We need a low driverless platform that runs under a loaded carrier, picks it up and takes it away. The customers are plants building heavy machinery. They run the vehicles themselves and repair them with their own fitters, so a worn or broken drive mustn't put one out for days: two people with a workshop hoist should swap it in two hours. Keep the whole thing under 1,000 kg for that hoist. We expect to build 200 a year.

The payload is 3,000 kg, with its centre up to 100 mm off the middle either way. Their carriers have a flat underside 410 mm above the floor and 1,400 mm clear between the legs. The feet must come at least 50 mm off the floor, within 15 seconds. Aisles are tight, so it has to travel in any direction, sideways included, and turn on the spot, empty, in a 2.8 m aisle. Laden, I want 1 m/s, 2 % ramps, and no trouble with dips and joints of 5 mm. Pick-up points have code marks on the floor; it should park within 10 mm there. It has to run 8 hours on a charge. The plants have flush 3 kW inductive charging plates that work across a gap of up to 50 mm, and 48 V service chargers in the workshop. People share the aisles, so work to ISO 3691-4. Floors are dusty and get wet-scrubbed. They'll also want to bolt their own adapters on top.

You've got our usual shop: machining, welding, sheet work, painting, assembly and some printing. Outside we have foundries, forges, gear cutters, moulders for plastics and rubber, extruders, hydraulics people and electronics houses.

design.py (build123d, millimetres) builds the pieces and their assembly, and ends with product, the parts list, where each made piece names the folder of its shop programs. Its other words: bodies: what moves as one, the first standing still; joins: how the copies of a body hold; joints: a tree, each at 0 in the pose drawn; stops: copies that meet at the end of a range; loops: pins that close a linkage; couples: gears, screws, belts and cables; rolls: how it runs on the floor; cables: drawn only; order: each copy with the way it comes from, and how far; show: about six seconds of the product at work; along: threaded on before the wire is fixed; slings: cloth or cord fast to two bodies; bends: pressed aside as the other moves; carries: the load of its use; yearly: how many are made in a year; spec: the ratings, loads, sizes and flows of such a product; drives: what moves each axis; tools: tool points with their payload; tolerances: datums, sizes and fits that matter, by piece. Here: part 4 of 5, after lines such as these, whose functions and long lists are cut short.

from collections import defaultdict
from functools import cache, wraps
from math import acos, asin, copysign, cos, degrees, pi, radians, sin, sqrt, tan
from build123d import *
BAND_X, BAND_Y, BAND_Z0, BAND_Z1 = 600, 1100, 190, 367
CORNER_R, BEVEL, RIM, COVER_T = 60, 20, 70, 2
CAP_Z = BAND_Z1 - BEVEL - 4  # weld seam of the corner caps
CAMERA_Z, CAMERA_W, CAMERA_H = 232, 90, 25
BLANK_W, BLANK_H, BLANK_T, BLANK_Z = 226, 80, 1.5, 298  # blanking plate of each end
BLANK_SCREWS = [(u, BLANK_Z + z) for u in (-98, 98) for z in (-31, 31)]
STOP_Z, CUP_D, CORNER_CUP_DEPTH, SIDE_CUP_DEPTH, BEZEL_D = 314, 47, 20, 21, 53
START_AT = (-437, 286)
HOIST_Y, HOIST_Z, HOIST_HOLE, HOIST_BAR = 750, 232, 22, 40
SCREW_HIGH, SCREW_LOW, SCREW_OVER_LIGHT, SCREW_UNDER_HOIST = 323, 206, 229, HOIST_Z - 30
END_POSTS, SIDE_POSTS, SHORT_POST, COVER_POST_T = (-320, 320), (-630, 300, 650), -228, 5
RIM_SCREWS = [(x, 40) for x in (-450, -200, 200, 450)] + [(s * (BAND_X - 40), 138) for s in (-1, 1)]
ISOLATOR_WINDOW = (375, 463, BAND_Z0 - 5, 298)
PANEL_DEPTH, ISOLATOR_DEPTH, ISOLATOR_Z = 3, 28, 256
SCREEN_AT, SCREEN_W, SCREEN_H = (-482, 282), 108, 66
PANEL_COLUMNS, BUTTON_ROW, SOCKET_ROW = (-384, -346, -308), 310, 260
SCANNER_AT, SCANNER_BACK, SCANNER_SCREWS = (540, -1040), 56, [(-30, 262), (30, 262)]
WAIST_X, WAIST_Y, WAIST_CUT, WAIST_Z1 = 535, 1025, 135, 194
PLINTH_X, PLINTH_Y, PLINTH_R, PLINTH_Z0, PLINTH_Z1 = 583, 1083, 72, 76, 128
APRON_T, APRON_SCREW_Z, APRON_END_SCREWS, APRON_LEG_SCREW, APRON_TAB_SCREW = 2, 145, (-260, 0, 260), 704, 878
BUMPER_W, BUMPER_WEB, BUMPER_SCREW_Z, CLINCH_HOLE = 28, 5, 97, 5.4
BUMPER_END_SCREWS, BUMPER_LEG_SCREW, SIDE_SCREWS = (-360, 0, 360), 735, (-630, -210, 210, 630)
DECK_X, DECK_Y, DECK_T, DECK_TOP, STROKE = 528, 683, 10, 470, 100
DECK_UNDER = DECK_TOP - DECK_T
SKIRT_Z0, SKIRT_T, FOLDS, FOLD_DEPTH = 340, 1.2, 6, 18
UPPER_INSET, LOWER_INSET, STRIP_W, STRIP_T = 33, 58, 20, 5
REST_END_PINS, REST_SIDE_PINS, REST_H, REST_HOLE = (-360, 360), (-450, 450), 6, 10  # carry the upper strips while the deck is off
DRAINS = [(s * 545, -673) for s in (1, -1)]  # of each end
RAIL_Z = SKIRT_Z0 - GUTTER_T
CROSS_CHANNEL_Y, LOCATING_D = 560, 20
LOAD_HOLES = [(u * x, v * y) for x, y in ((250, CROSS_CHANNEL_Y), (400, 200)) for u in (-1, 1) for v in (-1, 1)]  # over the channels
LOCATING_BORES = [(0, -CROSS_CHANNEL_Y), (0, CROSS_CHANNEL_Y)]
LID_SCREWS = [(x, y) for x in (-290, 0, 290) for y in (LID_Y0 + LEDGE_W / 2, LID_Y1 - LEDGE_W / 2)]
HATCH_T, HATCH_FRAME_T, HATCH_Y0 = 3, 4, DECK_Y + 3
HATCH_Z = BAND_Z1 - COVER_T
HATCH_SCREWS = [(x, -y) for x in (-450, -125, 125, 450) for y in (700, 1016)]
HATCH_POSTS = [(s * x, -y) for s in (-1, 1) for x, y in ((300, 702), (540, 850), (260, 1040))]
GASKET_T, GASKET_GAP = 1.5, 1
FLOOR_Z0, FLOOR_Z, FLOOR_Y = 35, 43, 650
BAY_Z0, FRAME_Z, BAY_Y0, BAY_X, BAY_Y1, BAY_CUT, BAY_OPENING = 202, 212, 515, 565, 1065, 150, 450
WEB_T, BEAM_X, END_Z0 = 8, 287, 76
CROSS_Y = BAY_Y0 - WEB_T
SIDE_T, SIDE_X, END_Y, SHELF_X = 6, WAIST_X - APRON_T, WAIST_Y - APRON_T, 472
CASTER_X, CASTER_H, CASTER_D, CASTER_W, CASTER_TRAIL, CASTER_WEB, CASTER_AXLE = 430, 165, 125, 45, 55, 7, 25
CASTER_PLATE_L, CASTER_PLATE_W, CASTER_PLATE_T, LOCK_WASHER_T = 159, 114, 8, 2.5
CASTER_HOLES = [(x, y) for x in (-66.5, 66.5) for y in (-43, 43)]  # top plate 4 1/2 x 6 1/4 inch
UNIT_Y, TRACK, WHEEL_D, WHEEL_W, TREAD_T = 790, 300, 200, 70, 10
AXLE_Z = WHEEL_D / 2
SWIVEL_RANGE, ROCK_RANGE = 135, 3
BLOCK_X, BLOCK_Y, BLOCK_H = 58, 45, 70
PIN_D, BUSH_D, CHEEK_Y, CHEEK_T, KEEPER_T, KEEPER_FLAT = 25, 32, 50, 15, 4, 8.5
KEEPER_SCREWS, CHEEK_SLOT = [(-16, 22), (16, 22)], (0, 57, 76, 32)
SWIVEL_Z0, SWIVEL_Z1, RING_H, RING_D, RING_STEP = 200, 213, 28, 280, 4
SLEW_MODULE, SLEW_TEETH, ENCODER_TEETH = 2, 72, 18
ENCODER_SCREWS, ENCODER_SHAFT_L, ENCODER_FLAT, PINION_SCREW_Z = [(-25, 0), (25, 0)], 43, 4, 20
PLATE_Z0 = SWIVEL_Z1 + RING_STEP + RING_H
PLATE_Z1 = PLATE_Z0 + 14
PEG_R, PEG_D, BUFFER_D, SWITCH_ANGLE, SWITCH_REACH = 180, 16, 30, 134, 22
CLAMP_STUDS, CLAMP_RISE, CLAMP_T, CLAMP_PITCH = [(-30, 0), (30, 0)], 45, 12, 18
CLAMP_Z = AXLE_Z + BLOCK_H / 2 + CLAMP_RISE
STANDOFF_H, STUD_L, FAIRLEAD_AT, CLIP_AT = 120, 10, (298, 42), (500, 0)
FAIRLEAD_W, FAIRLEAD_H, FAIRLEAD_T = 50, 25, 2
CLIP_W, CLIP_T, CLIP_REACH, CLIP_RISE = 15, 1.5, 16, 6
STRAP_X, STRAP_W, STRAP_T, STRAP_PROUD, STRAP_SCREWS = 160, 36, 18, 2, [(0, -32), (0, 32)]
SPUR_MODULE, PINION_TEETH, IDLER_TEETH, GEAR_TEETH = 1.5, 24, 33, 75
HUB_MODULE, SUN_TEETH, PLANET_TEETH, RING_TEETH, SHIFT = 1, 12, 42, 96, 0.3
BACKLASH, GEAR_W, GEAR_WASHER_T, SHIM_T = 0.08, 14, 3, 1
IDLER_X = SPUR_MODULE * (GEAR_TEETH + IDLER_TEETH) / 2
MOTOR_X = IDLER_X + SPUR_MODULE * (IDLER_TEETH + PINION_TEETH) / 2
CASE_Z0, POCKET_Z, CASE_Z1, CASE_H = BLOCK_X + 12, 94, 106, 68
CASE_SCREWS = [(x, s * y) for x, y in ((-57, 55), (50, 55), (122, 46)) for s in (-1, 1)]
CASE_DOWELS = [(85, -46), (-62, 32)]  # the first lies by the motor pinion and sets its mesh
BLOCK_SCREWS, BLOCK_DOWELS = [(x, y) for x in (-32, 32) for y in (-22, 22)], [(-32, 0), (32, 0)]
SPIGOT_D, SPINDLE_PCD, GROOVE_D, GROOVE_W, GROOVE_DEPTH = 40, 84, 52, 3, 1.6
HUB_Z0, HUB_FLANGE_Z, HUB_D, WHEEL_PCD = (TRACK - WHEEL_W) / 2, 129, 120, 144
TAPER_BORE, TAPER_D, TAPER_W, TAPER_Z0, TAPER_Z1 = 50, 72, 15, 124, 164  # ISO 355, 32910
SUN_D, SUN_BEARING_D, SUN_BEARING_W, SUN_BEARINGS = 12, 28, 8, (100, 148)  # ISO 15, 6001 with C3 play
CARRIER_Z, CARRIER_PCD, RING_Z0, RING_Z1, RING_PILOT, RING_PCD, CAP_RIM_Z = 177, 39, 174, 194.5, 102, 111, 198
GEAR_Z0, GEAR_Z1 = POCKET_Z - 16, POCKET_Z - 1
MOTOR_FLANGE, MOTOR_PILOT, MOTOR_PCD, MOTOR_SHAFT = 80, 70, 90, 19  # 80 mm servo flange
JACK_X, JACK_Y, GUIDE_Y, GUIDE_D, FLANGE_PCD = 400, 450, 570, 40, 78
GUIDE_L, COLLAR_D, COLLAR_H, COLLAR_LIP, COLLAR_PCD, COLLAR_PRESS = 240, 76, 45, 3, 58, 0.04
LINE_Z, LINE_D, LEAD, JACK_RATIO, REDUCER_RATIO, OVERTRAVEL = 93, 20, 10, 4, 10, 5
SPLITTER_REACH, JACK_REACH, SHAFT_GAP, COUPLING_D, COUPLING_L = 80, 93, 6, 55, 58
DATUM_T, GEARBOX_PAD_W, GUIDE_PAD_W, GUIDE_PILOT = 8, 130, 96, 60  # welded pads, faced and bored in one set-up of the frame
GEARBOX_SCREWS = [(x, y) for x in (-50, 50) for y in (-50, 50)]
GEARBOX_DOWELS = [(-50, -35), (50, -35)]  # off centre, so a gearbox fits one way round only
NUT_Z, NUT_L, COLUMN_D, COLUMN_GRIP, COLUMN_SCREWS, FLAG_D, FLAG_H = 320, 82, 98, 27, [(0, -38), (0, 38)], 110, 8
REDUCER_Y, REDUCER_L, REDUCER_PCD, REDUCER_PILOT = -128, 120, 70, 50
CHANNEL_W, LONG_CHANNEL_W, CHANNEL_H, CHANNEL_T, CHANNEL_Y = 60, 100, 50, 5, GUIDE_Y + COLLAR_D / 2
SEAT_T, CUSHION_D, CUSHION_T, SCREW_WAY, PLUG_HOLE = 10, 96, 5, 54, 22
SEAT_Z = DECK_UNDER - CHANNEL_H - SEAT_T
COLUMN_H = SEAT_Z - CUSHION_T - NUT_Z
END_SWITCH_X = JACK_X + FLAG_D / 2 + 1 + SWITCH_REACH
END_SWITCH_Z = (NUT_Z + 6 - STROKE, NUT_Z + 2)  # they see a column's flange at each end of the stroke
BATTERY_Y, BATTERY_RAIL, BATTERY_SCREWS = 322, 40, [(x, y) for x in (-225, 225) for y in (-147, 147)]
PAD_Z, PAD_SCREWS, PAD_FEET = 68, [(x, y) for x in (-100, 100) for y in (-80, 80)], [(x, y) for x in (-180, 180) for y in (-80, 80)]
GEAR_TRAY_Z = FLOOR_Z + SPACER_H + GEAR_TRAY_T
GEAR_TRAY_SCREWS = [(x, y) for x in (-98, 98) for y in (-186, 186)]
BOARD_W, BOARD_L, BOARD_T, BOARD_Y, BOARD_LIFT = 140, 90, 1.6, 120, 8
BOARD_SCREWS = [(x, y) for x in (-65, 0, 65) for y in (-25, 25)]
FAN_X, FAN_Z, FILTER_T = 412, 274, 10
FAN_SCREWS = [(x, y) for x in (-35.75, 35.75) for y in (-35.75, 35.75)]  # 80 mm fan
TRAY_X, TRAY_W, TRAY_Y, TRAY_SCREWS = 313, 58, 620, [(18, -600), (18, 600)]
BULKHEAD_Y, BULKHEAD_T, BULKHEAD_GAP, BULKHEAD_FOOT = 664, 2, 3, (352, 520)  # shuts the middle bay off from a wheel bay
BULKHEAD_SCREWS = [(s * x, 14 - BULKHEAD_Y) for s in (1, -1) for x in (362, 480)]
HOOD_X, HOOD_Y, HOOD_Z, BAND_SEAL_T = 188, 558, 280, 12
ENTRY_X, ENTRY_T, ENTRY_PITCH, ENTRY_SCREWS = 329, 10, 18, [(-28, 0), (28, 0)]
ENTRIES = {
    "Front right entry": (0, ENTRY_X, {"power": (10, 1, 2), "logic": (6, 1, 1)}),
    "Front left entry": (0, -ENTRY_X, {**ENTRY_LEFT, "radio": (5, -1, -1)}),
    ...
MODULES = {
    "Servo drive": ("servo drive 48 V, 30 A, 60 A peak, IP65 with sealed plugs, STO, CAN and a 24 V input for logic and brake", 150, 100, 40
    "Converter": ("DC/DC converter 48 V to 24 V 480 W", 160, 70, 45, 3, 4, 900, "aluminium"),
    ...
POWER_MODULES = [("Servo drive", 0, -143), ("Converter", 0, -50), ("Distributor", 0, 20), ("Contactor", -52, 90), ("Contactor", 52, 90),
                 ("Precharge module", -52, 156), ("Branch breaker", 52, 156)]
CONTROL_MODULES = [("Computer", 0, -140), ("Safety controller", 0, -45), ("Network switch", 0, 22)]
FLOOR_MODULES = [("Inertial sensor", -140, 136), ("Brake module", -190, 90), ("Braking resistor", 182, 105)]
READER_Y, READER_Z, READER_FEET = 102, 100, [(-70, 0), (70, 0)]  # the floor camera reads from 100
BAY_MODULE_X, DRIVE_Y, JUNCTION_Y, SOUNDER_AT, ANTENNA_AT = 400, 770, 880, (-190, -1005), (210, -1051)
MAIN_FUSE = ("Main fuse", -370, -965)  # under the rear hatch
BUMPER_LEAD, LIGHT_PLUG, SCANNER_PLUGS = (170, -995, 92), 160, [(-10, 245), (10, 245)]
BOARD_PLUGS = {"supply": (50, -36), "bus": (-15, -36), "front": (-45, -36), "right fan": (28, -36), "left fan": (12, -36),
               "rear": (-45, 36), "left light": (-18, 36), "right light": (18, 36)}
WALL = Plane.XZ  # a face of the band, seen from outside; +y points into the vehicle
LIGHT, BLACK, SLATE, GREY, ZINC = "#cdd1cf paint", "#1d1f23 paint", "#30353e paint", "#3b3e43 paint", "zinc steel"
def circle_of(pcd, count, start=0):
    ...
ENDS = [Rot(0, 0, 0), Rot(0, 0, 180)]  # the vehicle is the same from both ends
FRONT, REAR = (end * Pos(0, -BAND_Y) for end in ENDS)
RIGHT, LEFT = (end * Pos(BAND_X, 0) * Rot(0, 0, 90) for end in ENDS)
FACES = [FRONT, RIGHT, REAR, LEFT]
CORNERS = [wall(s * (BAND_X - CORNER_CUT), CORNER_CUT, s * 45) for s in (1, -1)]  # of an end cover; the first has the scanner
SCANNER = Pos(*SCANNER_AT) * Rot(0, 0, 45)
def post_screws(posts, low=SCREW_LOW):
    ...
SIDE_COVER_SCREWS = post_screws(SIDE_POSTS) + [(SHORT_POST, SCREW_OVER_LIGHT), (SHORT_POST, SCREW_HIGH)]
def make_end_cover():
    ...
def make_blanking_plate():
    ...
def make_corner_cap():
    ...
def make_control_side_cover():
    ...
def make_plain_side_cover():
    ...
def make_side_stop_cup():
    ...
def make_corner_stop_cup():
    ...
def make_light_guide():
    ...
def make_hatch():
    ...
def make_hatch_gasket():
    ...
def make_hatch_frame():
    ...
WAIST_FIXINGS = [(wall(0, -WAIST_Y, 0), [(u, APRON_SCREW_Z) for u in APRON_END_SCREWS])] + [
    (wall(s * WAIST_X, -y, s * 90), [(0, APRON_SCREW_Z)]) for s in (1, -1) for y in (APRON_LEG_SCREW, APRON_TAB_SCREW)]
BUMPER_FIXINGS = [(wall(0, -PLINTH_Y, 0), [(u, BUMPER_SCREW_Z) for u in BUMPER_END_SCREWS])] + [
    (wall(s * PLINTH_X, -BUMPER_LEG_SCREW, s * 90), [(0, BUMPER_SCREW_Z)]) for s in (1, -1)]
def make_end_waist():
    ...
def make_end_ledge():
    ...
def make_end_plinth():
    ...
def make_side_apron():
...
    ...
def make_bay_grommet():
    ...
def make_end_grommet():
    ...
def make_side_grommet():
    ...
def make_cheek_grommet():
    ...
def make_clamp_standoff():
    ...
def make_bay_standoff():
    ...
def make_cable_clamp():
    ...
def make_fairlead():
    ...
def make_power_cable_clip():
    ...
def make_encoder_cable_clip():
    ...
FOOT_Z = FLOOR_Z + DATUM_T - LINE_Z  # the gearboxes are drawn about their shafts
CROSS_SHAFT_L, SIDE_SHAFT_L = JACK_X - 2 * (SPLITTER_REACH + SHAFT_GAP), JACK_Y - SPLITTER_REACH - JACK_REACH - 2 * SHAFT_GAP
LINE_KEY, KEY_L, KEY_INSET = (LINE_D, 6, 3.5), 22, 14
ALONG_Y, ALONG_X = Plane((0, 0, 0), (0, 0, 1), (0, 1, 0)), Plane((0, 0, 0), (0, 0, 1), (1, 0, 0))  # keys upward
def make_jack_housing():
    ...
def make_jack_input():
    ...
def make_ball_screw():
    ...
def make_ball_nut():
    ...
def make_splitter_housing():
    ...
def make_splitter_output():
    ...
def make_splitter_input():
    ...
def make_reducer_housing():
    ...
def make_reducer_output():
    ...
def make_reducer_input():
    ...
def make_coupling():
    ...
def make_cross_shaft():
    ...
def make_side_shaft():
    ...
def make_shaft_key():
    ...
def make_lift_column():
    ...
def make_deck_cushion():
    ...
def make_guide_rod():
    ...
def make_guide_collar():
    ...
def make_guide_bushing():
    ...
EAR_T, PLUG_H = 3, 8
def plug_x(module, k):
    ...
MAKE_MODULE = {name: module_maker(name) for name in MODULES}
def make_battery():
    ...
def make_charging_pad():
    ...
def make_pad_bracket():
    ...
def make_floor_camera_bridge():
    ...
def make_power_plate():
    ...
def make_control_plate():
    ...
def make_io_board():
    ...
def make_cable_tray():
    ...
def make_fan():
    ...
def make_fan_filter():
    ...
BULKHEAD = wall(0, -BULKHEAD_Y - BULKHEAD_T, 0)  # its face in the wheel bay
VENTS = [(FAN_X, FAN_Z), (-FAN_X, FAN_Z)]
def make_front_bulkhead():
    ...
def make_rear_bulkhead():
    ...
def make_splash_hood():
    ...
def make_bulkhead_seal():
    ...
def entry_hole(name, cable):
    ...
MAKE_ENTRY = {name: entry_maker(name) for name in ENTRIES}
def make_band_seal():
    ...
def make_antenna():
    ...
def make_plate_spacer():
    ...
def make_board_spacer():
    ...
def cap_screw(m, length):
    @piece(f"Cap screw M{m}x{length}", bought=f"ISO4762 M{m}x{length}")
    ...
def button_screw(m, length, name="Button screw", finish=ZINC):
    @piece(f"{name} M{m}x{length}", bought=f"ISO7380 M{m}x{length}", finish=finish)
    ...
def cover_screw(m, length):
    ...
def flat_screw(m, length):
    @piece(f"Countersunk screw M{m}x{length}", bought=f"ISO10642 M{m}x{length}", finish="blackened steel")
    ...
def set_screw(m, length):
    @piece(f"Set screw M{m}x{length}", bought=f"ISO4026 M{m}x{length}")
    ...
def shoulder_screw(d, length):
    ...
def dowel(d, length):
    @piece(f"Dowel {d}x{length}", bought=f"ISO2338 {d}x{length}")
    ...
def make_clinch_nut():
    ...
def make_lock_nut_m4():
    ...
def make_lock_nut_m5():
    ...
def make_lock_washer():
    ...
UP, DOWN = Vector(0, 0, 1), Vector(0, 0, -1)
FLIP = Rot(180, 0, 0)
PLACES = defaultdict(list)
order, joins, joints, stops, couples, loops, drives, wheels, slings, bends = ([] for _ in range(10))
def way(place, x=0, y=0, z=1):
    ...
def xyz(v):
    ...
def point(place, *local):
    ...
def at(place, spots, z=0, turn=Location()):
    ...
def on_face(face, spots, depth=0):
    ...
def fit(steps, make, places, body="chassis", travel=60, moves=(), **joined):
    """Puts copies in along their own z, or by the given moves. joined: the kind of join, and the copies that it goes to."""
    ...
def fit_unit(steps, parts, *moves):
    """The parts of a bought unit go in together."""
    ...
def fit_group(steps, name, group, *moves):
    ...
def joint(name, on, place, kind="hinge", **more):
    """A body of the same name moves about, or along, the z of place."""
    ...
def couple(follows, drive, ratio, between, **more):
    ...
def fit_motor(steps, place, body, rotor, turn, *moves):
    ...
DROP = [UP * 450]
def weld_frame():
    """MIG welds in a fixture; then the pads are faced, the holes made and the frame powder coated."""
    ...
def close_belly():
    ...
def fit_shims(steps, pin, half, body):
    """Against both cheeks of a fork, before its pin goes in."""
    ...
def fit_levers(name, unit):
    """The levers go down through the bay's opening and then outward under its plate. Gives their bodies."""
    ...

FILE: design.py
def fit_caster(name, place, lever):
    axles = [place * Pos(0, CASTER_TRAIL, CASTER_AXLE_Z) * side * SIDE_VIEW.location for side in ENDS]
    fork = joint(f"{name} caster", lever, place)
    pair = [joint(f"{name} caster wheel {k}", fork, axle * Pos(0, 0, CASTER_WEB + CASTER_W / 2)) for k, axle in enumerate(axles, 1)]
    parts = [(make_caster_plate, place, lever), (make_caster_fork, place, fork), *[(make_caster_wheels, *wheel) for wheel in zip(axles, pair)]]
    wheels.extend(map(list, zip(pair, fit_unit(order, parts, DOWN * 220)[2:])))
    fit(order, make_lock_washer, at(place, CASTER_HOLES, -CASTER_PLATE_T, FLIP), lever, 200)
    fit(order, cap_screw(10, 25), at(place, CASTER_HOLES, -CASTER_PLATE_T - LOCK_WASHER_T, FLIP), lever, 200)


def fit_loose_gear(steps, make, seat, body, name, holder, turn):
    """A gear on a needle cup, between a thrust washer and the head of its pin."""
    fit(steps, make_thrust_washer, seat, body)
    group = []
    wheel = fit(group, make, seat * Pos(0, 0, 1) * Rot(0, 0, turn), name)
    fit(group, make_needle_cup, seat * Pos(0, 0, 2), name, press=wheel)
    fit_group(steps, name, group, way(seat) * 60)
    fit(steps, make_gear_pin, seat, body, press=holder)
    return wheel


def fit_bearing(steps, inner, outer, place, shaft, housing, move):
    """shaft, housing: the body and the copy that each ring is pressed to."""
    rings = fit_unit(steps, [(inner, place, shaft[0]), (outer, place, housing[0])], move)
    joins.extend([[rings[0], shaft[1], "press"], [rings[1], housing[1], "press"]])


def fit_gearbox(steps, name, axle, rocker, axle_block):
    """Motor plate, spur train and planetary hub of one wheel."""
    out = way(axle)
    wheel, sun, idler = joint(f"{name} wheel", rocker, axle * Pos(0, 0, TRACK / 2)), joint(f"{name} sun", rocker, axle * Pos(0, 0, TAPER_Z0)), f"{name} idler"
    joint(idler, rocker, axle * Pos(IDLER_X, 0, GEAR_Z0))
    fit(steps, dowel(8, 20), at(axle, BLOCK_DOWELS, BLOCK_X - 10), rocker, press=axle_block)
    fit(steps, make_motor_plate, axle, rocker)
    fit(steps, flat_screw(10, 30), at(axle, BLOCK_SCREWS, CASE_Z0), rocker)

    box = []
    case = fit(box, make_gear_case, axle, rocker)
    fit(box, dowel(6, 20), at(axle, CASE_DOWELS, CASE_Z0 - 8), rocker, -60, press=case)
    fit(box, make_spindle_o_ring, axle * Pos(0, 0, CASE_Z1 - GROOVE_DEPTH / 2), rocker)
    spindle = fit(box, make_spindle, axle, rocker)
    fit(box, flat_screw(6, 20), at(axle, SPINDLE_SCREWS, CASE_Z1 + 8), rocker, 80)
    shaft_name = f"Sun shaft-{len(PLACES[make_sun_shaft]) + 1}"
    for z, side in zip(SUN_BEARINGS, (-1, 1)):
        fit_bearing(box, make_sun_bearing_inner, make_sun_bearing_outer, axle * Pos(0, 0, z), (sun, shaft_name), (rocker, spindle[0]), out * 60 * side)
        if side < 0:
            fit(box, make_bearing_spacer, axle, sun)
    shaft = fit(box, make_sun_shaft, axle, sun, 100)
    fit(box, make_gear_spacer, axle * Pos(0, 0, GEAR_HUB_Z), sun, -60)
    fit(box, make_sun_key, axle, sun, moves=[way(axle, 10, 0, 0), out * -60])
    input_gear = fit(box, make_input_gear, axle, sun, -60, press=shaft)
    fit(box, make_gear_washer, axle * Pos(0, 0, GEAR_Z0) * FLIP, sun)
    fit(box, cap_screw(4, 10), axle * Pos(0, 0, GEAR_Z0 - GEAR_WASHER_T) * FLIP, sun)
    idler_gear = fit_loose_gear(box, make_idler, axle * Pos(IDLER_X, 0, POCKET_Z) * FLIP, rocker, idler, case, 0)
    fit_group(steps, f"{name} spur box", box, out * 60)
    fit(steps, cap_screw(8, 35), at(axle, CASE_SCREWS, CASE_Z1 - 11), rocker, 140)

    bearings = []
    hub = fit(bearings, make_hub, axle, wheel)
    for seat in (axle * Pos(0, 0, TAPER_Z0), axle * Pos(0, 0, TAPER_Z1) * FLIP):
        _, cup = fit_unit(bearings, [(make_taper_cone, seat, rocker), (make_taper_cup, seat, wheel)], way(seat) * -60)
        joins.append([cup, hub[0], "press"])
    fit(bearings, dowel(4, 16), at(axle, RING_DOWELS, RING_Z0 - 8), wheel, press=hub)  # on the bench, with the hub's flange on the anvil
    fit(bearings, make_hub_seal, axle * Pos(0, 0, HUB_Z0 + 0.5), wheel, -60, press=hub)
    fit_group(steps, f"{name} hub", bearings, out * 90)
    fit(steps, dowel(6, 16), at(axle, CARRIER_DOWELS, TAPER_Z1 - 8), rocker, press=spindle)
    fit(steps, make_bearing_shim, axle * Pos(0, 0, TAPER_Z1), rocker)
    carrier = fit(steps, make_planet_carrier, axle, rocker)
    fit(steps, cap_screw(6, 16), at(axle, CARRIER_SCREWS, CARRIER_Z - 6.5), rocker)
    planets = []
    for k, seat in enumerate(at(axle, PLANETS, CARRIER_Z)):
        planet = joint(f"{name} planet {k + 1}", rocker, seat)
        planets.append((planet, fit_loose_gear(steps, make_planet, seat, rocker, planet, carrier, 180 / PLANET_TEETH)))
    ring = fit(steps, make_ring_gear, axle, wheel)
    fit(steps, make_hub_cap, axle, wheel)
    fit(steps, cap_screw(4, 30), at(axle, RING_SCREWS, CAP_RIM_Z), wheel)
    for planet, planet_gear in planets:
        couple(planet, wheel, RING_TEETH / PLANET_TEETH, planet_gear + ring)
    couple(sun, planets[0][0], -PLANET_TEETH / SUN_TEETH, shaft + planets[0][1])
    couple(idler, sun, -GEAR_TEETH / IDLER_TEETH, idler_gear + input_gear)
    return idler_gear


def fit_wheel_motor(steps, name, axle, rocker, idler_gear):
    place, turn, group = axle * Pos(MOTOR_X, 0, BLOCK_X), 180 / PINION_TEETH, []
    rotor = joint(f"{name} rotor", rocker, place)
    motor = fit_motor(group, place, rocker, rotor, turn, UP * 100)
    shaft = axle * Pos(MOTOR_X, 0) * Rot(0, 0, turn)
    pinion = fit(group, make_motor_pinion, shaft, rotor)
    fit(group, set_screw(5, 6), on_face(shaft, [(0, PINION_HUB_Z + 6)], -MOTOR_SHAFT / 2 - 6), rotor)
    fit_group(steps, f"{name} motor", group, way(axle) * -38, way(axle, 150, 0, 0))
    fit(steps, cap_screw(6, 20), at(place, MOTOR_SCREWS, -10, FLIP), rocker, 280)
    couple(rotor, f"{name} idler", -IDLER_TEETH / PINION_TEETH, pinion + idler_gear)
    # 3.2 Nm through 25:1 at 94 %: four wheels give 3 kN, for 3900 kg at 0.3 m/s2 up a 3 % slope, and then carry 11 kN.
    drives.append({"joint": f"{name} wheel", "by": motor, "rated": 75, "peak": 150, "speed": 690, "brake": True})


def fit_wheel(steps, name, axle):
    wheel, group = f"{name} wheel", []
    rim = fit(group, make_wheel_rim, axle, wheel)
    wheels.append([wheel] + fit(group, make_tread, axle, wheel, 80, overmould=rim))
    fit_group(steps, wheel, group, way(axle) * 100)
    fit(steps, cap_screw(10, 25), at(axle, WHEEL_SCREWS, HUB_FLANGE_Z + 12), wheel, 100)


def axles(unit):
    return [unit * side * Pos(0, 0, AXLE_Z) * SIDE_VIEW.location for side in ENDS]


def fit_drive_unit(name, unit, sides):
    """Two wheel motors; the difference of their speeds turns the swivel, and their brakes hold it."""
    pin = unit * Pos(0, 0, AXLE_Z) * END_VIEW.location
    levers = fit_levers(name, unit)
    lever = levers[0]
    swivel = joint(f"{name} swivel", lever, unit * Pos(0, 0, SWIVEL_Z1 + RING_H / 2), range=[-SWIVEL_RANGE, SWIVEL_RANGE])
    rocker = joint(f"{name} rocker", swivel, pin, range=[-ROCK_RANGE, ROCK_RANGE])
    hubs = [(f"{name} {side}", axle) for side, axle in zip(sides, axles(unit))]

    steps = []
    axle_block = fit(steps, make_axle_block, unit * Pos(0, 0, AXLE_Z), rocker)
    fit(steps, make_rocking_bush, [pin * Pos(0, 0, BLOCK_Y), pin * FLIP * Pos(0, 0, BLOCK_Y)], rocker, press=axle_block)
    fit(steps, make_clamp_standoff, at(unit, CLAMP_STUDS, CLAMP_Z - CLAMP_RISE), rocker)
    idlers = [fit_gearbox(steps, *hub, rocker, axle_block) for hub in hubs]

    yoke = []
    disc = fit(yoke, make_swivel_plate, unit * Pos(0, 0, SWIVEL_Z1), swivel)
    cheeks = fit(yoke, make_yoke_cheek, [pin * Pos(0, 0, z) for z in (CHEEK_Y, -YOKE_HALF)], swivel, moves=[DOWN * 60], weld=disc)
    for cheek, place, out in zip(cheeks, PLACES[make_yoke_cheek][-2:], (80, -80)):
        fit(yoke, make_cheek_grommet, place, swivel, out, snap=[cheek])
    peg = fit(yoke, make_stop_peg, unit * Pos(0, PEG_R, SWIVEL_Z1), swivel, press=disc)
    ring, group = unit * Pos(0, 0, SWIVEL_Z1), []  # each race is backed by the anvil as its dowels go in
    inner, outer = fit_unit(group, [(make_slewing_ring_inner, ring, swivel), (make_slewing_ring_outer, ring, lever)], UP * 60)
    fit(group, dowel(8, 20), at(ring, INNER_DOWELS, -10), swivel, -60, press=[inner])
    fit(group, dowel(8, 20), at(unit, OUTER_DOWELS, PLATE_Z0 - 10), lever, press=[outer])
    fit_group(yoke, f"{name} slewing ring", group, UP * 60)
    fit(yoke, cap_screw(10, 30), at(unit, INNER_SCREWS, SWIVEL_Z0, FLIP), swivel, 170)
    fit_group(steps, f"{name} yoke", yoke, UP * 150)
    fit_shims(steps, pin, CHEEK_Y, swivel)
    fit(steps, make_rocking_pin, pin, swivel, 250)
    fit(steps, make_keeper_plate, pin * Pos(0, 0, YOKE_HALF), swivel, moves=[UP * 6, way(pin) * 130])
    fit(steps, cap_screw(6, 16), at(pin, KEEPER_SCREWS, YOKE_HALF + KEEPER_T), swivel, 140)
    for hub, idler_gear in zip(hubs, idlers):
        fit_wheel_motor(steps, *hub, rocker, idler_gear)
    clamp = unit * Pos(0, 0, CLAMP_Z)  # shut round the four motor cables, then let down through the swivel plate
    fit(steps, make_cable_clamp, clamp, rocker, 100)
    fit(steps, make_lock_nut_m5, at(clamp, CLAMP_STUDS, EAR_T), rocker, 100)
    for hub in hubs:
        fit_wheel(steps, *hub)

    carriage = []
    plate = fit(carriage, make_suspension_plate, unit * Pos(0, 0, PLATE_Z1), lever)
    fit(carriage, dowel(8, 20), at(unit, STRAPS, PLATE_Z1 - 10), lever, press=plate)
    fit(carriage, make_grommet, unit * Pos(0, 0, PLATE_Z1), lever, snap=plate)
    buffers = fit(carriage, make_buffer, at(unit, BUFFERS, PLATE_Z0), lever, -60)
    fit(carriage, cap_screw(8, 25), at(unit, BUFFERS, PLATE_Z1), lever)
    fit(carriage, make_limit_switch, at(unit, SWIVEL_SWITCHES, PLATE_Z1), lever)
    encoder = unit * ENCODER_AT * Pos(0, 0, PLATE_Z1)
    reader = joint(f"{name} encoder", lever, encoder)
    fit_unit(carriage, [(make_swivel_encoder, encoder, lever), (make_encoder_shaft, encoder, reader)], UP * 80)
    fit(carriage, cap_screw(5, 12), at(encoder, ENCODER_SCREWS, 4), lever)
    pinion_at = encoder * Pos(0, 0, -ENCODER_SHAFT_L)
    pinion = fit(carriage, make_encoder_pinion, pinion_at, reader, -60)
    fit(carriage, set_screw(5, 10), on_face(pinion_at, [(0, PINION_SCREW_Z)], -ENCODER_FLAT - 10), reader, 200)
    fit_group(steps, f"{name} carriage", carriage, UP * 60)
    fit(steps, flat_screw(10, 30), at(unit, OUTER_SCREWS, PLATE_Z1), lever)
    couple(reader, swivel, SLEW_TEETH / ENCODER_TEETH, pinion + [f"Slewing ring inner-{len(PLACES[make_slewing_ring_inner])}"])

    fit_group(order, f"{name} drive unit", steps, DOWN * 350)
    fit(order, cap_screw(12, 30), at(unit, patterns(STRAP_SCREWS, STRAPS), PLATE_Z1 + STRAP_T), lever, 120)
    for side, body, turn in zip(sides, levers, ENDS):
        fit_caster(f"{name} {side}", Pos((unit * turn * Pos(CASTER_X, 0, CASTER_H)).position), body)
    last_plate = len(PLACES[make_motor_plate])
    stops.extend({"joint": moved, "at": end, "between": pair} for moved, end, pair in (
        (swivel, SWIVEL_RANGE, peg + buffers[:1]), (swivel, -SWIVEL_RANGE, peg + buffers[1:]),
        (rocker, ROCK_RANGE, [f"Motor plate-{last_plate - 1}", cheeks[0]]), (rocker, -ROCK_RANGE, [f"Motor plate-{last_plate}", cheeks[0]])))


LIFT_MOTOR = Pos(0, REDUCER_Y - REDUCER_L, LINE_Z) * Rot(0, 0, 180) * END_VIEW.location
END_SWITCHES = at(Pos(END_SWITCH_X, -JACK_Y) * SIDE_VIEW.location, [(0, z) for z in END_SWITCH_Z])


def fit_link_shaft(make, length, start, body, shaft_moves, near_moves, far_moves):
    """A keyed shaft between two couplings; start lies at the end of the driving shaft. Gives the two couplings."""
    group = []
    near = fit(order, make_coupling, start * Pos(0, 0, SHAFT_GAP / 2), body, moves=near_moves)
    shaft = fit(group, make, start * Pos(0, 0, SHAFT_GAP), body)
    fit(group, make_shaft_key, [start * Pos(0, 0, SHAFT_GAP + z) for z in (KEY_INSET, length - KEY_INSET)], body, moves=[UP * 20])
    fit_group(order, f"keyed {shaft[0]}", group, *shaft_moves)
    far = fit(order, make_coupling, start * Pos(0, 0, length + 1.5 * SHAFT_GAP), body, moves=far_moves)
    joins.extend([coupling, shaft[0], "clamp"] for coupling in near + far)
    return near + far


def fit_gearbox_unit(place, parts, *moves):
    names = fit_unit(order, parts, *moves)
    pad = min(range(len(GEARBOXES)), key=lambda k: (GEARBOXES[k].position - place.position).length)
    fit(order, dowel(6, 20), at(place, GEARBOX_DOWELS, FOOT_Z - DATUM_T), travel=420, press=[f"Gearbox pad-{pad + 1}"])
    fit(order, cap_screw(8, 20), at(place, GEARBOX_SCREWS, FOOT_Z + 12), travel=420)
    return names


def fit_lift():
    """One servo turns four ball screws through an H of shafts."""
    centre = Pos(0, 0, LINE_Z)
    lift = joint("lift", "chassis", Pos(0, 0, DECK_TOP), "slide", range=[-STROKE - OVERTRAVEL, OVERTRAVEL])  # from stop to stop
    reducer = centre * Pos(0, REDUCER_Y) * ALONG_Y.location
    rotor, feed, cross = joint("lift rotor", "chassis", LIFT_MOTOR), joint("lift input", "chassis", reducer), joint("cross line", "chassis", centre * ALONG_X.location)
    group = []
    _, output, sun = fit_unit(group, [(make_reducer_housing, reducer, "chassis"), (make_reducer_output, reducer, feed), (make_reducer_input, reducer, rotor)], UP * 100)
    motor = fit_motor(group, LIFT_MOTOR, "chassis", rotor, 90, Vector(0, -60, 0))
    fit(group, cap_screw(6, 20), at(LIFT_MOTOR, MOTOR_SCREWS, -10, FLIP), travel=200)
    fit_group(order, "lift drive", group, Vector(0, -46, 0), *DROP)
    fit(order, cap_screw(6, 20), at(reducer, circle_of(REDUCER_PCD, 4, 45), WEB_T), moves=[Vector(0, 70, 0)] + DROP)
    coupling = fit(order, make_coupling, centre * Pos(0, -SPLITTER_REACH - SHAFT_GAP / 2) * ALONG_Y.location, feed, moves=[Vector(0, 30, 0)] + DROP, clamp=[output])
    place = centre * Rot(0, 0, 90)
    _, first_out, first_in = fit_gearbox_unit(
        place, [(make_splitter_housing, place, "chassis"), (make_splitter_output, place, cross), (make_splitter_input, place, feed)], Vector(0, 30, 0), *DROP)
    joins.append([coupling[0], first_in, "clamp"])

    gears = []  # each pair of bodies that a gearbox ties: the first turns ratio times as fast as the second
    for side, end in zip(("right", "left"), ENDS):
        out, place = way(end, 1, 0, 0), end * centre * Pos(JACK_X, 0)
        line = joint(f"{side} line", "chassis", Pos(place.position) * ALONG_Y.location)
        near, far = fit_link_shaft(make_cross_shaft, CROSS_SHAFT_L, end * centre * Pos(SPLITTER_REACH, 0) * ALONG_X.location, cross,
                                   [out * 540], [out * 30] + DROP, [out * 40] + DROP)
        _, side_out, side_in = fit_gearbox_unit(
            place, [(make_splitter_housing, place, "chassis"), (make_splitter_output, place, line), (make_splitter_input, place, cross)], out * 30, UP * 75, out * -30, *DROP)
        joins.extend([[near, first_out, "clamp"], [far, side_in, "clamp"]])
        gears.append((cross, line, 1, [side_in, side_out]))
        for where, turn in zip(("rear", "front"), ENDS):
            arm = Pos(place.position) * turn
            along = way(arm, 0, 1, 0)
            jack = Pos(place.position + along * JACK_Y)
            near, far = fit_link_shaft(make_side_shaft, SIDE_SHAFT_L, arm * Pos(0, SPLITTER_REACH) * ALONG_Y.location, line, *[[along * 30] + DROP] * 3)
            screw = joint(f"{where} {side} screw", "chassis", jack)
            _, jack_in, ball_screw, nut = fit_gearbox_unit(
                jack, [(make_jack_housing, jack, "chassis"), (make_jack_input, jack, line), (make_ball_screw, jack, screw),
                       (make_ball_nut, jack * Pos(0, 0, NUT_Z - LINE_Z), lift)], along * 30, UP * 45, along * -30, UP * 30, along * -32, *DROP)
            joins.extend([[near, side_out, "clamp"], [far, jack_in, "clamp"]])
            gears.append((line, screw, JACK_RATIO, [jack_in, ball_screw]))
            couple(screw, lift, -360 / LEAD, [ball_screw, nut], unit=True)
    geared = [screw]  # from this screw through the H to the other three, which turn alike
    for body in geared:
        for first, second, ratio, pair in gears:
            if body == second and first not in geared:
                couple(first, second, ratio, pair, unit=True)
                geared.append(first)
            elif body == first and second not in geared:
                couple(second, first, 1 / ratio, pair[::-1], unit=True)
                geared.append(second)
    couple(feed, cross, -1, [first_in, first_out], unit=True)
    couple(rotor, feed, REDUCER_RATIO, [sun, output], unit=True)
    # 3.2 Nm through 40:1 on a lead of 10 gives 50 kN at 62 %; deck and payload weigh 31 kN. The first shaft bears 32 Nm, 64 at the motor's peak.
    drives.append({"joint": lift, "by": motor, "rated": 50000, "peak": 60000, "speed": 10, "brake": True})

    fit(order, make_lift_column, at(Pos(), JACKS, NUT_Z), lift)
    fit(order, cap_screw(8, 40), at(Pos(), patterns(circle_of(FLANGE_PCD, 4, 45), JACKS), NUT_Z + COLUMN_GRIP), lift, 160)
    fit(order, make_deck_cushion, at(Pos(), JACKS, NUT_Z + COLUMN_H), lift)
    fit(order, make_guide_bushing, at(Pos(), GUIDES, FRAME_Z + DATUM_T), travel=300)
    fit(order, cap_screw(8, 25), at(Pos(), patterns(circle_of(FLANGE_PCD, 4, 45), GUIDES), FRAME_Z + DATUM_T + 13), travel=300)
    for place in at(Pos(), GUIDES, SEAT_Z):  # until the deck is on, each rod hangs in its bushing by the collar
        group = []
        collar = fit(group, make_guide_collar, place, lift)
        guide = fit(group, make_guide_rod, place * Pos(0, 0, -COLLAR_LIP), lift, -60, press=collar)
        fit_group(order, f"collared {guide[0]}", group, UP * 300)
    fit(order, make_limit_switch, END_SWITCHES, travel=160)


MODULE_PLACES = defaultdict(list)
BOARD = GEAR_TRAYS[1] * Pos(0, BOARD_Y, GEAR_TRAY_Z + BOARD_LIFT)
BATTERY, PAD = Pos(0, BATTERY_Y, FLOOR_Z + BATTERY_RAIL), Pos(0, BATTERY_Y, PAD_Z)
FANS = at(BULKHEAD.location, VENTS, -BULKHEAD_T, FLIP)


def fit_modules(steps, base, modules, travel, screw=10):
    for name, x, y in modules:
        MODULE_PLACES[name].append(base * Pos(x, y))
        fit(steps, MAKE_MODULE[name], base * Pos(x, y), travel=travel)
    fit(steps, cap_screw(5, screw), at(base, [spot for module in modules for spot in ears(*module)], EAR_T), travel=travel)

def fit_loop_supports(sides):
    """A fairlead and a pair of clips on each side of a drive unit."""
    fairleads, clips = ([side * Pos(*spot, STANDOFF_H) for side in sides] for spot in (FAIRLEAD_AT, CLIP_AT))
    fit(order, make_bay_standoff, [seat * Pos(0, 0, -STANDOFF_H) for seat in fairleads + clips], travel=300)
    for make, seats in ((make_fairlead, fairleads), (make_power_cable_clip, clips), (make_encoder_cable_clip, clips)):
        fit(order, make, seats)
    fit(order, cap_screw(6, 12), [seat * Pos(0, 0, t) for seats, t in ((fairleads, FAIRLEAD_T), (clips, 2 * CLIP_T)) for seat in seats])


def fit_electrics():
    for k, end in enumerate(ENDS, 1):
        x, y, z = BUMPER_LEAD
        fit(order, make_bay_grommet, end * Pos(x, y, FRAME_Z), travel=200, snap=[f"Bay plate-{k}"])
        fit(order, make_end_grommet, end * Pos(x, -END_Y, z) * END_VIEW.location, travel=100, snap=[f"End member-{k}"])
        fit(order, make_side_grommet, end * Pos(SIDE_X, 0, LINE_Z) * SIDE_VIEW.location, travel=100, snap=[f"Side beam-{k}"])
    group = []
    fit(group, make_pad_bracket, Pos(0, BATTERY_Y, FLOOR_Z))
    fit(group, make_charging_pad, PAD, travel=-60)
    fit(group, cap_screw(6, 12), at(PAD, PAD_SCREWS, 3))
    fit_group(order, "charging receiver", group, *DROP)
    fit(order, cap_screw(6, 10), at(Pos(0, BATTERY_Y, FLOOR_Z), PAD_FEET, 3), travel=450)
    fit_modules(order, Pos(0, 0, FLOOR_Z), FLOOR_MODULES, 450)
    group, bridge, camera = [], Pos(0, READER_Y, FLOOR_Z), Pos(0, READER_Y, READER_Z)
    fit(group, make_floor_camera_bridge, bridge)
    fit_modules(group, camera, [("Floor camera", 0, 0)], 90, 16)
    fit(group, make_lock_nut_m5, at(camera, ears("Floor camera"), -3, FLIP))
    fit_group(order, "floor camera", group, *DROP)
    fit(order, cap_screw(5, 10), at(bridge, READER_FEET, 3), travel=450)
    for tray, make, modules in zip(GEAR_TRAYS, (make_power_plate, make_control_plate), (POWER_MODULES, CONTROL_MODULES)):
        group = []
        fit(group, make, tray * Pos(0, 0, GEAR_TRAY_Z))
        fit_modules(group, tray * Pos(0, 0, GEAR_TRAY_Z), modules, 120)
        if modules is CONTROL_MODULES:
            fit(group, make_board_spacer, at(BOARD, BOARD_SCREWS, -BOARD_LIFT), travel=120)
            fit(group, make_io_board, BOARD, travel=120)
            fit(group, cap_screw(3, 16), at(BOARD, BOARD_SCREWS, BOARD_T), travel=120)
        fit(order, make_plate_spacer, at(tray, GEAR_TRAY_SCREWS, FLOOR_Z), travel=450)
        fit_group(order, make.name.lower(), group, *DROP)
        fit(order, cap_screw(6, 25), at(tray, GEAR_TRAY_SCREWS, GEAR_TRAY_Z), travel=450)
    fit(order, make_battery, BATTERY, travel=450)
    fit(order, cap_screw(8, 16), at(BATTERY, BATTERY_SCREWS, 4), travel=450)
    for end, own, x in zip(ENDS, ("Radio", "Charge controller"), (BAY_MODULE_X, -BAY_MODULE_X)):
        bay, tray = end * Pos(0, 0, FRAME_Z), end * Pos(TRAY_X, 0, FRAME_Z)
        fit(order, make_cable_tray, tray, travel=300)
        fit(order, button_screw(5, 8), at(tray, TRAY_SCREWS, 1.5), travel=300)
        fit_loop_supports([bay * UNIT * side for side in ENDS])
        fit_modules(order, bay, [("Servo drive", BAY_MODULE_X, -DRIVE_Y), ("Servo drive", -BAY_MODULE_X, -DRIVE_Y), ("Sounder", *SOUNDER_AT),
                                 ("Junction box", -x, -JUNCTION_Y), (own, x, -JUNCTION_Y)], 300)
    fit_modules(order, bay, [MAIN_FUSE], 300)


def close_middle_bay():
    """Bulkheads, skirt, gutter and seals shut the middle bay; what stands in the wheel bays is sealed by itself. The fans draw through the
    front filters and keep the bay under pressure; their air leaves through the rear ones. All four mats are changed under the hatches."""
    for n, (end, make) in enumerate(zip(ENDS, (make_front_bulkhead, make_rear_bulkhead))):
        group, face = [], end * BULKHEAD.location
        plate = fit(group, make, end)
        fit(group, make_splash_hood, end, moves=[way(face) * -60], weld=plate)  # TIG
        fit(group, make_bulkhead_seal, end, travel=200, glue=plate)
        if n == 0:
            fit(group, make_fan, FANS)
        fit(group, make_fan_filter, at(face, VENTS))
        fit(group, cap_screw(4, (45, 20)[n]), at(face, patterns(FAN_SCREWS, VENTS), FILTER_T))
        fit(group, make_lock_nut_m4, at(face, patterns(FAN_SCREWS, VENTS), -BULKHEAD_T - (25, 0)[n], FLIP))
        for name, place in ((name, face * Pos(x, FAN_Z)) for name, (k, x, _) in ENTRIES.items() if k == n):
            fit(group, MAKE_ENTRY[name], place)
            fit(group, cap_screw(4, 20), at(place, ENTRY_SCREWS, ENTRY_T))
            fit(group, make_lock_nut_m4, at(place, ENTRY_SCREWS, -BULKHEAD_T, FLIP))
        stand_bracket(make.name.lower(), group, end, BULKHEAD_SCREWS, BULKHEAD_T)
    for k, face in enumerate((RIGHT, LEFT), 1):
        fit(order, make_band_seal, face * Pos(0, 0, FRAME_Z - BAND_SEAL_T), travel=-60, glue=[f"Shelf-{k}", "Bay plate-1", "Bay plate-2"])


def fit_panel_parts(steps, parts, wall_t):
    for make, place in parts:
        fit(steps, make, place, travel=80)
    fit(steps, make_panel_nut, [place * Pos(0, 0, -wall_t) * FLIP for _, place in parts], travel=80)


def stand_bracket(name, group, place, feet, t=COVER_T):
    fit_group(order, name, group, UP * 300)
    fit(order, button_screw(5, 8), at(place, feet, FRAME_Z + t), travel=300)


PANEL_PARTS = list(zip([make_power_button, make_mode_switch, make_reset_button] + [make_service_socket] * 3,
                       on_face(RIGHT, [(u, z) for z in (BUTTON_ROW, SOCKET_ROW) for u in PANEL_COLUMNS], PANEL_DEPTH)))
SCREEN, = on_face(RIGHT, [SCREEN_AT], PANEL_DEPTH)
ISOLATOR, = on_face(RIGHT, [(middle(ISOLATOR_WINDOW), ISOLATOR_Z)], ISOLATOR_DEPTH)
CHARGING_SOCKET, = on_face(RIGHT, [SERVICE_AT], PANEL_DEPTH + 4)


def fit_sensors_and_controls():
    for k, end in enumerate(ENDS):
        fit(order, make_antenna, end * Pos(*ANTENNA_AT, BAY_Z0) * FLIP, moves=[DOWN * 20, way(end, 0, -150, 0)])
        group, place = [], end * SCANNER
        fit(group, make_scanner_bracket, place)
        fit(group, make_scanner, place, moves=[way(place, 0, -60, 0)])
        fit(group, cap_screw(5, 10), [spot * FLIP for spot in on_face(place, SCANNER_SCREWS, SCANNER_BACK + 3)])
        stand_bracket(f"scanner {k + 1}", group, place, SCANNER_FEET, 3)
    for k, face in enumerate(FACES):
        group = []
        fit(group, make_camera_bracket, face)
        fit(group, make_camera, on_face(face, [(0, CAMERA_Z)]))
        fit(group, cap_screw(3, 6), [spot * FLIP for spot in on_face(face, CAMERA_SCREWS, CAMERA_DEPTH + COVER_T)])
        stand_bracket(f"camera {k + 1}", group, face, CAMERA_FEET)
    group = []
    fit(group, make_control_panel, RIGHT)
    fit(group, make_screen, SCREEN)
    fit(group, make_screen_bracket, SCREEN, travel=-100)
    fit(group, cap_screw(4, 8), at(SCREEN, SCREEN_SCREWS, -SCREEN_DEPTH - COVER_T, FLIP))
    fit_panel_parts(group, PANEL_PARTS, COVER_T)
    stand_bracket("control panel", group, RIGHT, PANEL_FEET)
    group = []
    fit(group, make_isolator_recess, RIGHT)
    fit(group, make_isolator, ISOLATOR, travel=80)
    fit(group, make_isolator_nut, ISOLATOR * Pos(0, 0, -COVER_T) * FLIP)
    stand_bracket("isolator", group, RIGHT, ISOLATOR_FEET)
    group = []
    fit(group, make_service_panel, RIGHT)
    fit(group, make_charging_socket, CHARGING_SOCKET)
    fit(group, button_screw(4, 12, "Socket screw", BLACK), at(CHARGING_SOCKET, SOCKET_SCREWS, 4))
    fit(group, make_lock_nut_m4, at(CHARGING_SOCKET, SOCKET_SCREWS, -COVER_T, FLIP))
    stand_bracket("service panel", group, RIGHT, SERVICE_FEET)


def fit_deck():
    base = Pos(0, 0, SKIRT_Z0)
    for edges, rail in ((DECK_ENDS, make_end_rail), (DECK_SIDES, make_side_rail)):
        fit(order, rail, [edge * Pos(0, 0, RAIL_Z) for edge in edges], travel=150)
    fit(order, flat_screw(5, 16), at(Pos(), RAIL_POSTS, RAIL_Z), travel=150)
    gutter = fit(order, make_gutter, Pos(), travel=150)
    fit(order, make_drain_tube, [place for end in ENDS for place in at(end, DRAINS, SKIRT_Z0)], travel=200, snap=gutter)
    skirt = fit(order, make_skirt, base, travel=150)
    slings.append(skirt + ["chassis", "lift"])
    for edges, lower in ((DECK_ENDS, make_lower_end_strip), (DECK_SIDES, make_lower_side_strip)):
        fit(order, lower, [edge * base * Pos(0, LOWER_INSET, SKIRT_T) for edge in edges], travel=150)
    fit(order, button_screw(5, 16), at(base, RAIL_SCREWS, SKIRT_T + STRIP_T), travel=150)
    # The deck is laid on, and taken off, with the lift at its lower stop. The upper strips then lie on these rests, located by the heads
    # of their screws, 1.6 below their place; the guide collars lie 4 below theirs. The deck's screws run right in and draw both up.
    fit(order, make_strip_rest, at(base, RESTS, SKIRT_T), moves=[UP * 30])
    fit(order, cap_screw(5, 16), at(base, RESTS, SKIRT_T + REST_H), moves=[UP * 30])
    for edges, upper in ((DECK_ENDS, make_upper_end_strip), (DECK_SIDES, make_upper_side_strip)):
        for edge in edges:
            fit(order, upper, edge * Pos(0, UPPER_INSET, DECK_UNDER - SKIRT_T - STRIP_T), "lift", moves=[way(edge, 0, 22, 0), UP * 60], glue=skirt)
    group = []
    plate = fit(group, make_deck_plate, Pos(0, 0, DECK_TOP), "lift")
    fit(group, make_lid_ledge, [end * Pos(0, 0, DECK_UNDER) for end in ENDS], "lift", -60, weld=plate)
    z = DECK_UNDER - CHANNEL_H
    beams = fit(group, make_long_channel, [Pos(x, 0, z) * Rot(0, 0, 90) for x in (-JACK_X, JACK_X)], "lift", -60, weld=plate)
    fit(group, make_cross_channel, [Pos(0, y, z) for y in (-CROSS_CHANNEL_Y, 0, CROSS_CHANNEL_Y)], "lift", -60, weld=plate + beams)
    for x, beam in zip((-JACK_X, JACK_X), beams):
        fit(group, make_deck_seat, [Pos(x, 0, SEAT_Z) * Rot(0, 0, turn) for turn in (90, -90)], "lift", -60, weld=[beam])
    fit_group(order, "deck", group, UP * 100)
    # The deck floats 1 each way on the shoulder screws. The guide collars float too, and are tightened from above with the deck lowered.
    web = SEAT_Z + SEAT_T + CHANNEL_T
    fit(order, shoulder_screw(10, CUSHION_T + SEAT_T + CHANNEL_T), at(Pos(), JACK_SCREWS, web), "lift", 100)
    fit(order, cap_screw(8, 30), at(Pos(), GUIDE_SCREWS, web), "lift", 100)
    for make, spots in ((make_deck_plug, GUIDE_SCREWS + JACK_SCREWS), (make_bore_plug, LOCATING_BORES), (make_thread_plug, LOAD_HOLES)):
        fit(order, make, at(Pos(), spots, DECK_TOP), "lift", press=plate)
    fit(order, flat_screw(5, 20), at(Pos(), EDGE_SCREWS, DECK_TOP), "lift")
    for place in (end * Pos(0, 0, DECK_TOP) for end in ENDS):
        group = []
        lid = fit(group, make_deck_lid, place, "lift")
        fit(group, make_lid_seal, place, "lift", glue=lid)
        fit_group(order, f"sealed {lid[0]}", group, UP * 60)
        fit(order, flat_screw(5, 16), at(place, LID_SCREWS), "lift")


def corner_cups(face):
    return [face * corner.location * Pos(0, STOP_Z) for corner in CORNERS]


def dress_cover(steps, cover, face, make_cup, cups, depth):
    """Cups and light guide are bonded to the coated cover."""
    for cup in cups:
        group = []
        name = fit(group, make_cup, cup, glue=cover)
        fit_panel_parts(group, [(make_stop_button, cup * Pos(0, 0, -depth))], 3)
        fit_group(steps, f"button in {name[0]}", group, way(cup) * 80)
    guide = fit(steps, make_light_guide, face * Pos(0, 0, BAND_Z0), travel=-60, glue=cover)
    fit(steps, make_light_strip, face * Pos(0, 0, BAND_Z0), travel=-60, glue=guide)


def fit_aprons():
    for face in (RIGHT, LEFT):
        out, plinth = way(face, 0, -1, 0), face * Pos(0, BAND_X - PLINTH_X)
        group = []
        apron = fit(group, make_side_apron, plinth)
        fit(group, make_clinch_nut, [spot * FLIP for spot in on_face(plinth, [(u, BUMPER_SCREW_Z) for u in SIDE_SCREWS], APRON_T)], press=apron)
        fit_group(order, f"{apron[0]} with nuts", group, out * 100)
        fit(order, button_screw(5, 8), on_face(face, [(u, APRON_SCREW_Z) for u in SIDE_SCREWS], BAND_X - WAIST_X), travel=100)
        fit(order, make_side_bumper, plinth, moves=[out * 60])
        fit(order, button_screw(4, 10), on_face(plinth, [(u, BUMPER_SCREW_Z) for u in SIDE_SCREWS], -BUMPER_WEB))
    for name, end in zip(("front", "rear"), ENDS):
        out, group = way(end, 0, -1, 0), []
        ledge = fit(group, make_end_ledge, end)  # TIG stitch welds
        fit(group, make_end_waist, end, weld=ledge)
        plinth = fit(group, make_end_plinth, end, travel=-60, weld=ledge)
        fit(group, make_clinch_nut, [spot for fixing, spots in BUMPER_FIXINGS for spot in at(end * fixing.location, spots, -APRON_T, FLIP)], press=plinth)
        fit_group(order, f"{name} apron", group, out * 450)
        fit(order, button_screw(5, 8), [spot for fixing, spots in WAIST_FIXINGS for spot in at(end * fixing.location, spots)], travel=100)
        fit(order, make_end_bumper, end, moves=[out * 450])
        fit(order, button_screw(4, 10), [spot for fixing, spots in BUMPER_FIXINGS for spot in at(end * fixing.location, spots, BUMPER_WEB)])


def fit_covers():
    for face, make in ((RIGHT, make_control_side_cover), (LEFT, make_plain_side_cover)):
        group = []
        dress_cover(group, fit(group, make, face), face, make_side_stop_cup, on_face(face, [(0, STOP_Z)]), SIDE_CUP_DEPTH)
        fit_group(order, make.name.lower(), group, way(face, 0, -100, 0))
        fit(order, cover_screw(5, 8), on_face(face, SIDE_COVER_SCREWS))
    for k, (make, socket) in enumerate(zip((make_shut_socket_cap, make_socket_cap, make_shut_socket_cap), PLACES[make_service_socket]), 1):
        fit(order, make, socket * Pos(0, 0, PANEL_DEPTH + 0.5), press=[f"Service socket-{k}"])
    for name, end, face in zip(("front", "rear"), ENDS, (FRONT, REAR)):
        out = way(face, 0, -1, 0)
        frame = fit(order, make_hatch_frame, end * Pos(0, 0, HATCH_Z), moves=[out * 10, UP * 150])
        fit(order, flat_screw(5, 16), at(end, HATCH_POSTS, HATCH_Z), travel=150)
        group = []
        cover = fit(group, make_end_cover, face)
        fit(group, make_corner_cap, [face * Pos(s * (BAND_X - CORNER_R), CORNER_R, CAP_Z) * Rot(0, 0, turn) for s, turn in ((1, -90), (-1, 180))], weld=cover)
        fit(group, make_clinch_nut, [spot * FLIP for spot in on_face(face, BLANK_SCREWS, COVER_T)], press=cover)
        fit(group, make_blanking_plate, face * WALL.location)
        fit(group, cover_screw(4, 8), on_face(face, BLANK_SCREWS, -BLANK_T))
        dress_cover(group, cover, face, make_corner_stop_cup, corner_cups(face), CORNER_CUP_DEPTH)
        fit_panel_parts(group, [(make_start_button, *on_face(face, [START_AT]))], COVER_T)
        fit_group(order, f"{name} cover", group, out * 450)
        legs = on_face(end * RIGHT, post_screws([-HOIST_Y], SCREW_UNDER_HOIST)) + on_face(end * LEFT, post_screws([HOIST_Y], SCREW_UNDER_HOIST))
        fit(order, cover_screw(5, 8), on_face(face, post_screws(END_POSTS)) + legs)
        fit(order, cover_screw(4, 8), at(face, RIM_SCREWS, BAND_Z1), travel=150)
        fit(order, make_hatch_gasket, end * Pos(0, 0, HATCH_Z), travel=150, glue=frame)
        fit(order, make_hatch, end * Pos(0, 0, HATCH_Z + GASKET_GAP), travel=150)
        fit(order, flat_screw(4, 8), at(end, HATCH_SCREWS, HATCH_Z + GASKET_GAP + HATCH_T), travel=150)


def lay_out():
    weld_frame()
    close_belly()
    fit_drive_unit("front", ENDS[0] * UNIT, ("right", "left"))
    fit_drive_unit("rear", ENDS[1] * UNIT, ("left", "right"))
    fit_lift()
    fit_electrics()
    close_middle_bay()
    fit_aprons()
    fit_sensors_and_controls()
    fit_deck()
    fit_covers()


lay_out()


# ---------------------------------------------------------------- Cables
# 48 V, 110 A rated and 220 A for seconds, 35 mm2: battery, isolator, main fuse 160 A, two contactors in series, distributor, and
#   back to the battery's minus. At switch-on the precharge module bridges the contactors; its 2.5 mm2 leads have 5 A fuses at both ends.
# 48 V, 24 A rated and 48 A peak, 2 x 6 mm2: distributor to each of the five servo drives.
# 58 V, 116 A for a second, 2 x 16 mm2: the distributor's chopper to the braking resistor. It takes 6.7 kW; a laden stop from 1.2 m/s
#   at peak torque returns 6.1 kW and 2.8 kJ at most.
# 48 V, 60 A, 10 mm2: charging pad, or service socket, through the charge controller to the battery's fused charging outlet.
# 24 V, 20 A, 2.5 mm2: converter, fed from the control fuse ahead of the contactors, to the branch breaker. From there 2 A to the
#   IO board (0.33 mm2), and on 0.75 mm2 2 A to the network switch, 6 A to the safety controller, 6 A to the computer and 4 A to the
#   brake module.
# 24 V, 0.7 A each, 4 x 0.75 mm2: brake module to the logic and brake input of each servo drive, so CAN and encoders stay alive in a stop.
#   To the wheel drives the second pair is the brake release, which reaches the coil through a diode, past the drive's electronics.
#   One contact of the mode switch works the release relay directly, with the contactors open; the other makes the safety controller
#   hold off torque. With a flat battery a 24 V hand unit on the pendant socket feeds the relay. The lift's brake has no release.
# The power button works the battery's wake input, which is always live; switched off, the battery feeds nothing.
# Each motor has a power cable (three phases and the brake pair) and an encoder cable to its own drive, which switches the brake.
#   Those through the swivels are screened torsion cables for 360 degrees a metre each way, with 590 free between clamp and clip.
# Safety controller: contactor coils, lift drive, lift switches, side stop buttons, side bumpers, panel buttons, pendant socket, and a
#   five-core trunk with 24 V and CANopen Safety to each junction box.
# Junction boxes, which read and switch safely on the spot: scanner (OSSD pair and field choice), end bumper (8k2), corner stop
#   buttons, start button, swivel encoder and switches, STO and CAN of two wheel drives; and, passed through, light strip, sounder,
#   and radio or charge controller.
# Any stop button, bumper or scanner makes a stop of category 1: the drives brake on a watched ramp and go on steering; then torque
#   is removed, the brakes fall and the contactors open. The lift moves only while the scanners' fields round the vehicle are clear.
# Computer: CAN to the drives through the safety controller, four cameras, inertial sensor, battery, IO board, USB socket, network switch.
# Network switch: scanners, radio with its two antennas, Ethernet socket, and over PoE the floor camera and screen.
# IO board: four light strips, two sounders, two fans.

cables = []
PLUS, MINUS, POWER, FEEDBACK, SAFETY, DATA, CONTROL = (f"{colour} rubber" for colour in ("red", "black", "orange", "green", "yellow", "blue", "grey"))
BEND = 3.3  # radius, in diameters


def rounded(d, route):
    """Place and direction of a cable at its ends, and before and after each corner of its route."""
    line = [Vector(p) for p in route]
    through = [(line[0], line[1] - line[0])]
    for a, b, c in zip(line, line[1:], line[2:]):
        reach = BEND * d * tan(radians((b - a).get_angle(c - b) / 2))
        if reach > 0.1:
            through += [(b + (a - b).normalized() * reach, b - a), (b + (c - b).normalized() * reach, c - b)]
    through.append((line[-1], line[-1] - line[-2]))
    return [(xyz(p), xyz(v.normalized())) for p, v in through]


def cable(d, finish, *route, last="chassis"):
    """Lays a cable through the corners of its route; its last bend lies on the body last."""
    through = rounded(d, route)
    on = ["chassis"] * (len(through) - 3) + [last] * 3
    cables.append({"d": d, "finish": finish, "through": [[body, *spot] for body, spot in zip(on, through)]})


def plug(module, k, z, copy=0):
    """From a module's plug straight up to z."""
    x, y, tip = point(MODULE_PLACES[module][copy], plug_x(module, k), 0, MODULES[module][3] + PLUG_H)
    return [(x, y, tip), (x, y, z)]


def board_plug(name, z):
    x, y, tip = point(BOARD, *BOARD_PLUGS[name], BOARD_T)
    return [(x, y, tip), (x, y, z)]


def lead(place, tip, length):
    """From a plug on a part's own z."""
    return [point(place, 0, 0, tip), point(place, 0, 0, tip + length)]


def wire(d, finish, start, end, *between, last="chassis"):
    cable(d, finish, *start, *between, *end[::-1], last=last)


def in_tray(x, y0, z0, y1, layer=0):
    """Down into a tray at y0, and along it to y1."""
    ramp, z = copysign(90, y1 - y0), FRAME_Z + 9 + 12 * layer
    return [(x, y0, z0)] + ([(x, y0 + ramp, z), (x, y1, z)] if abs(y1 - y0) > 125 else [])


def through_entry(name, cable):
    """From the middle bay into a wheel bay."""
    (n, x, _), (u, v) = ENTRIES[name], entry_hole(name, cable)
    return [point(ENDS[n], x + u, y - BULKHEAD_Y, FAN_Z + v) for y in (34, -58)]


def to_bay(x, y0, z0, name, cable, layer=0):
    """Along a tray and out through an entry."""
    way_out = through_entry(name, cable)
    return in_tray(x, y0, z0, copysign(CROSS_Y, way_out[0][1]), layer) + way_out


def light_plug(face, z):
    return [point(face, LIGHT_PLUG, 15, height) for height in (BAND_Z0 + 15, z)]
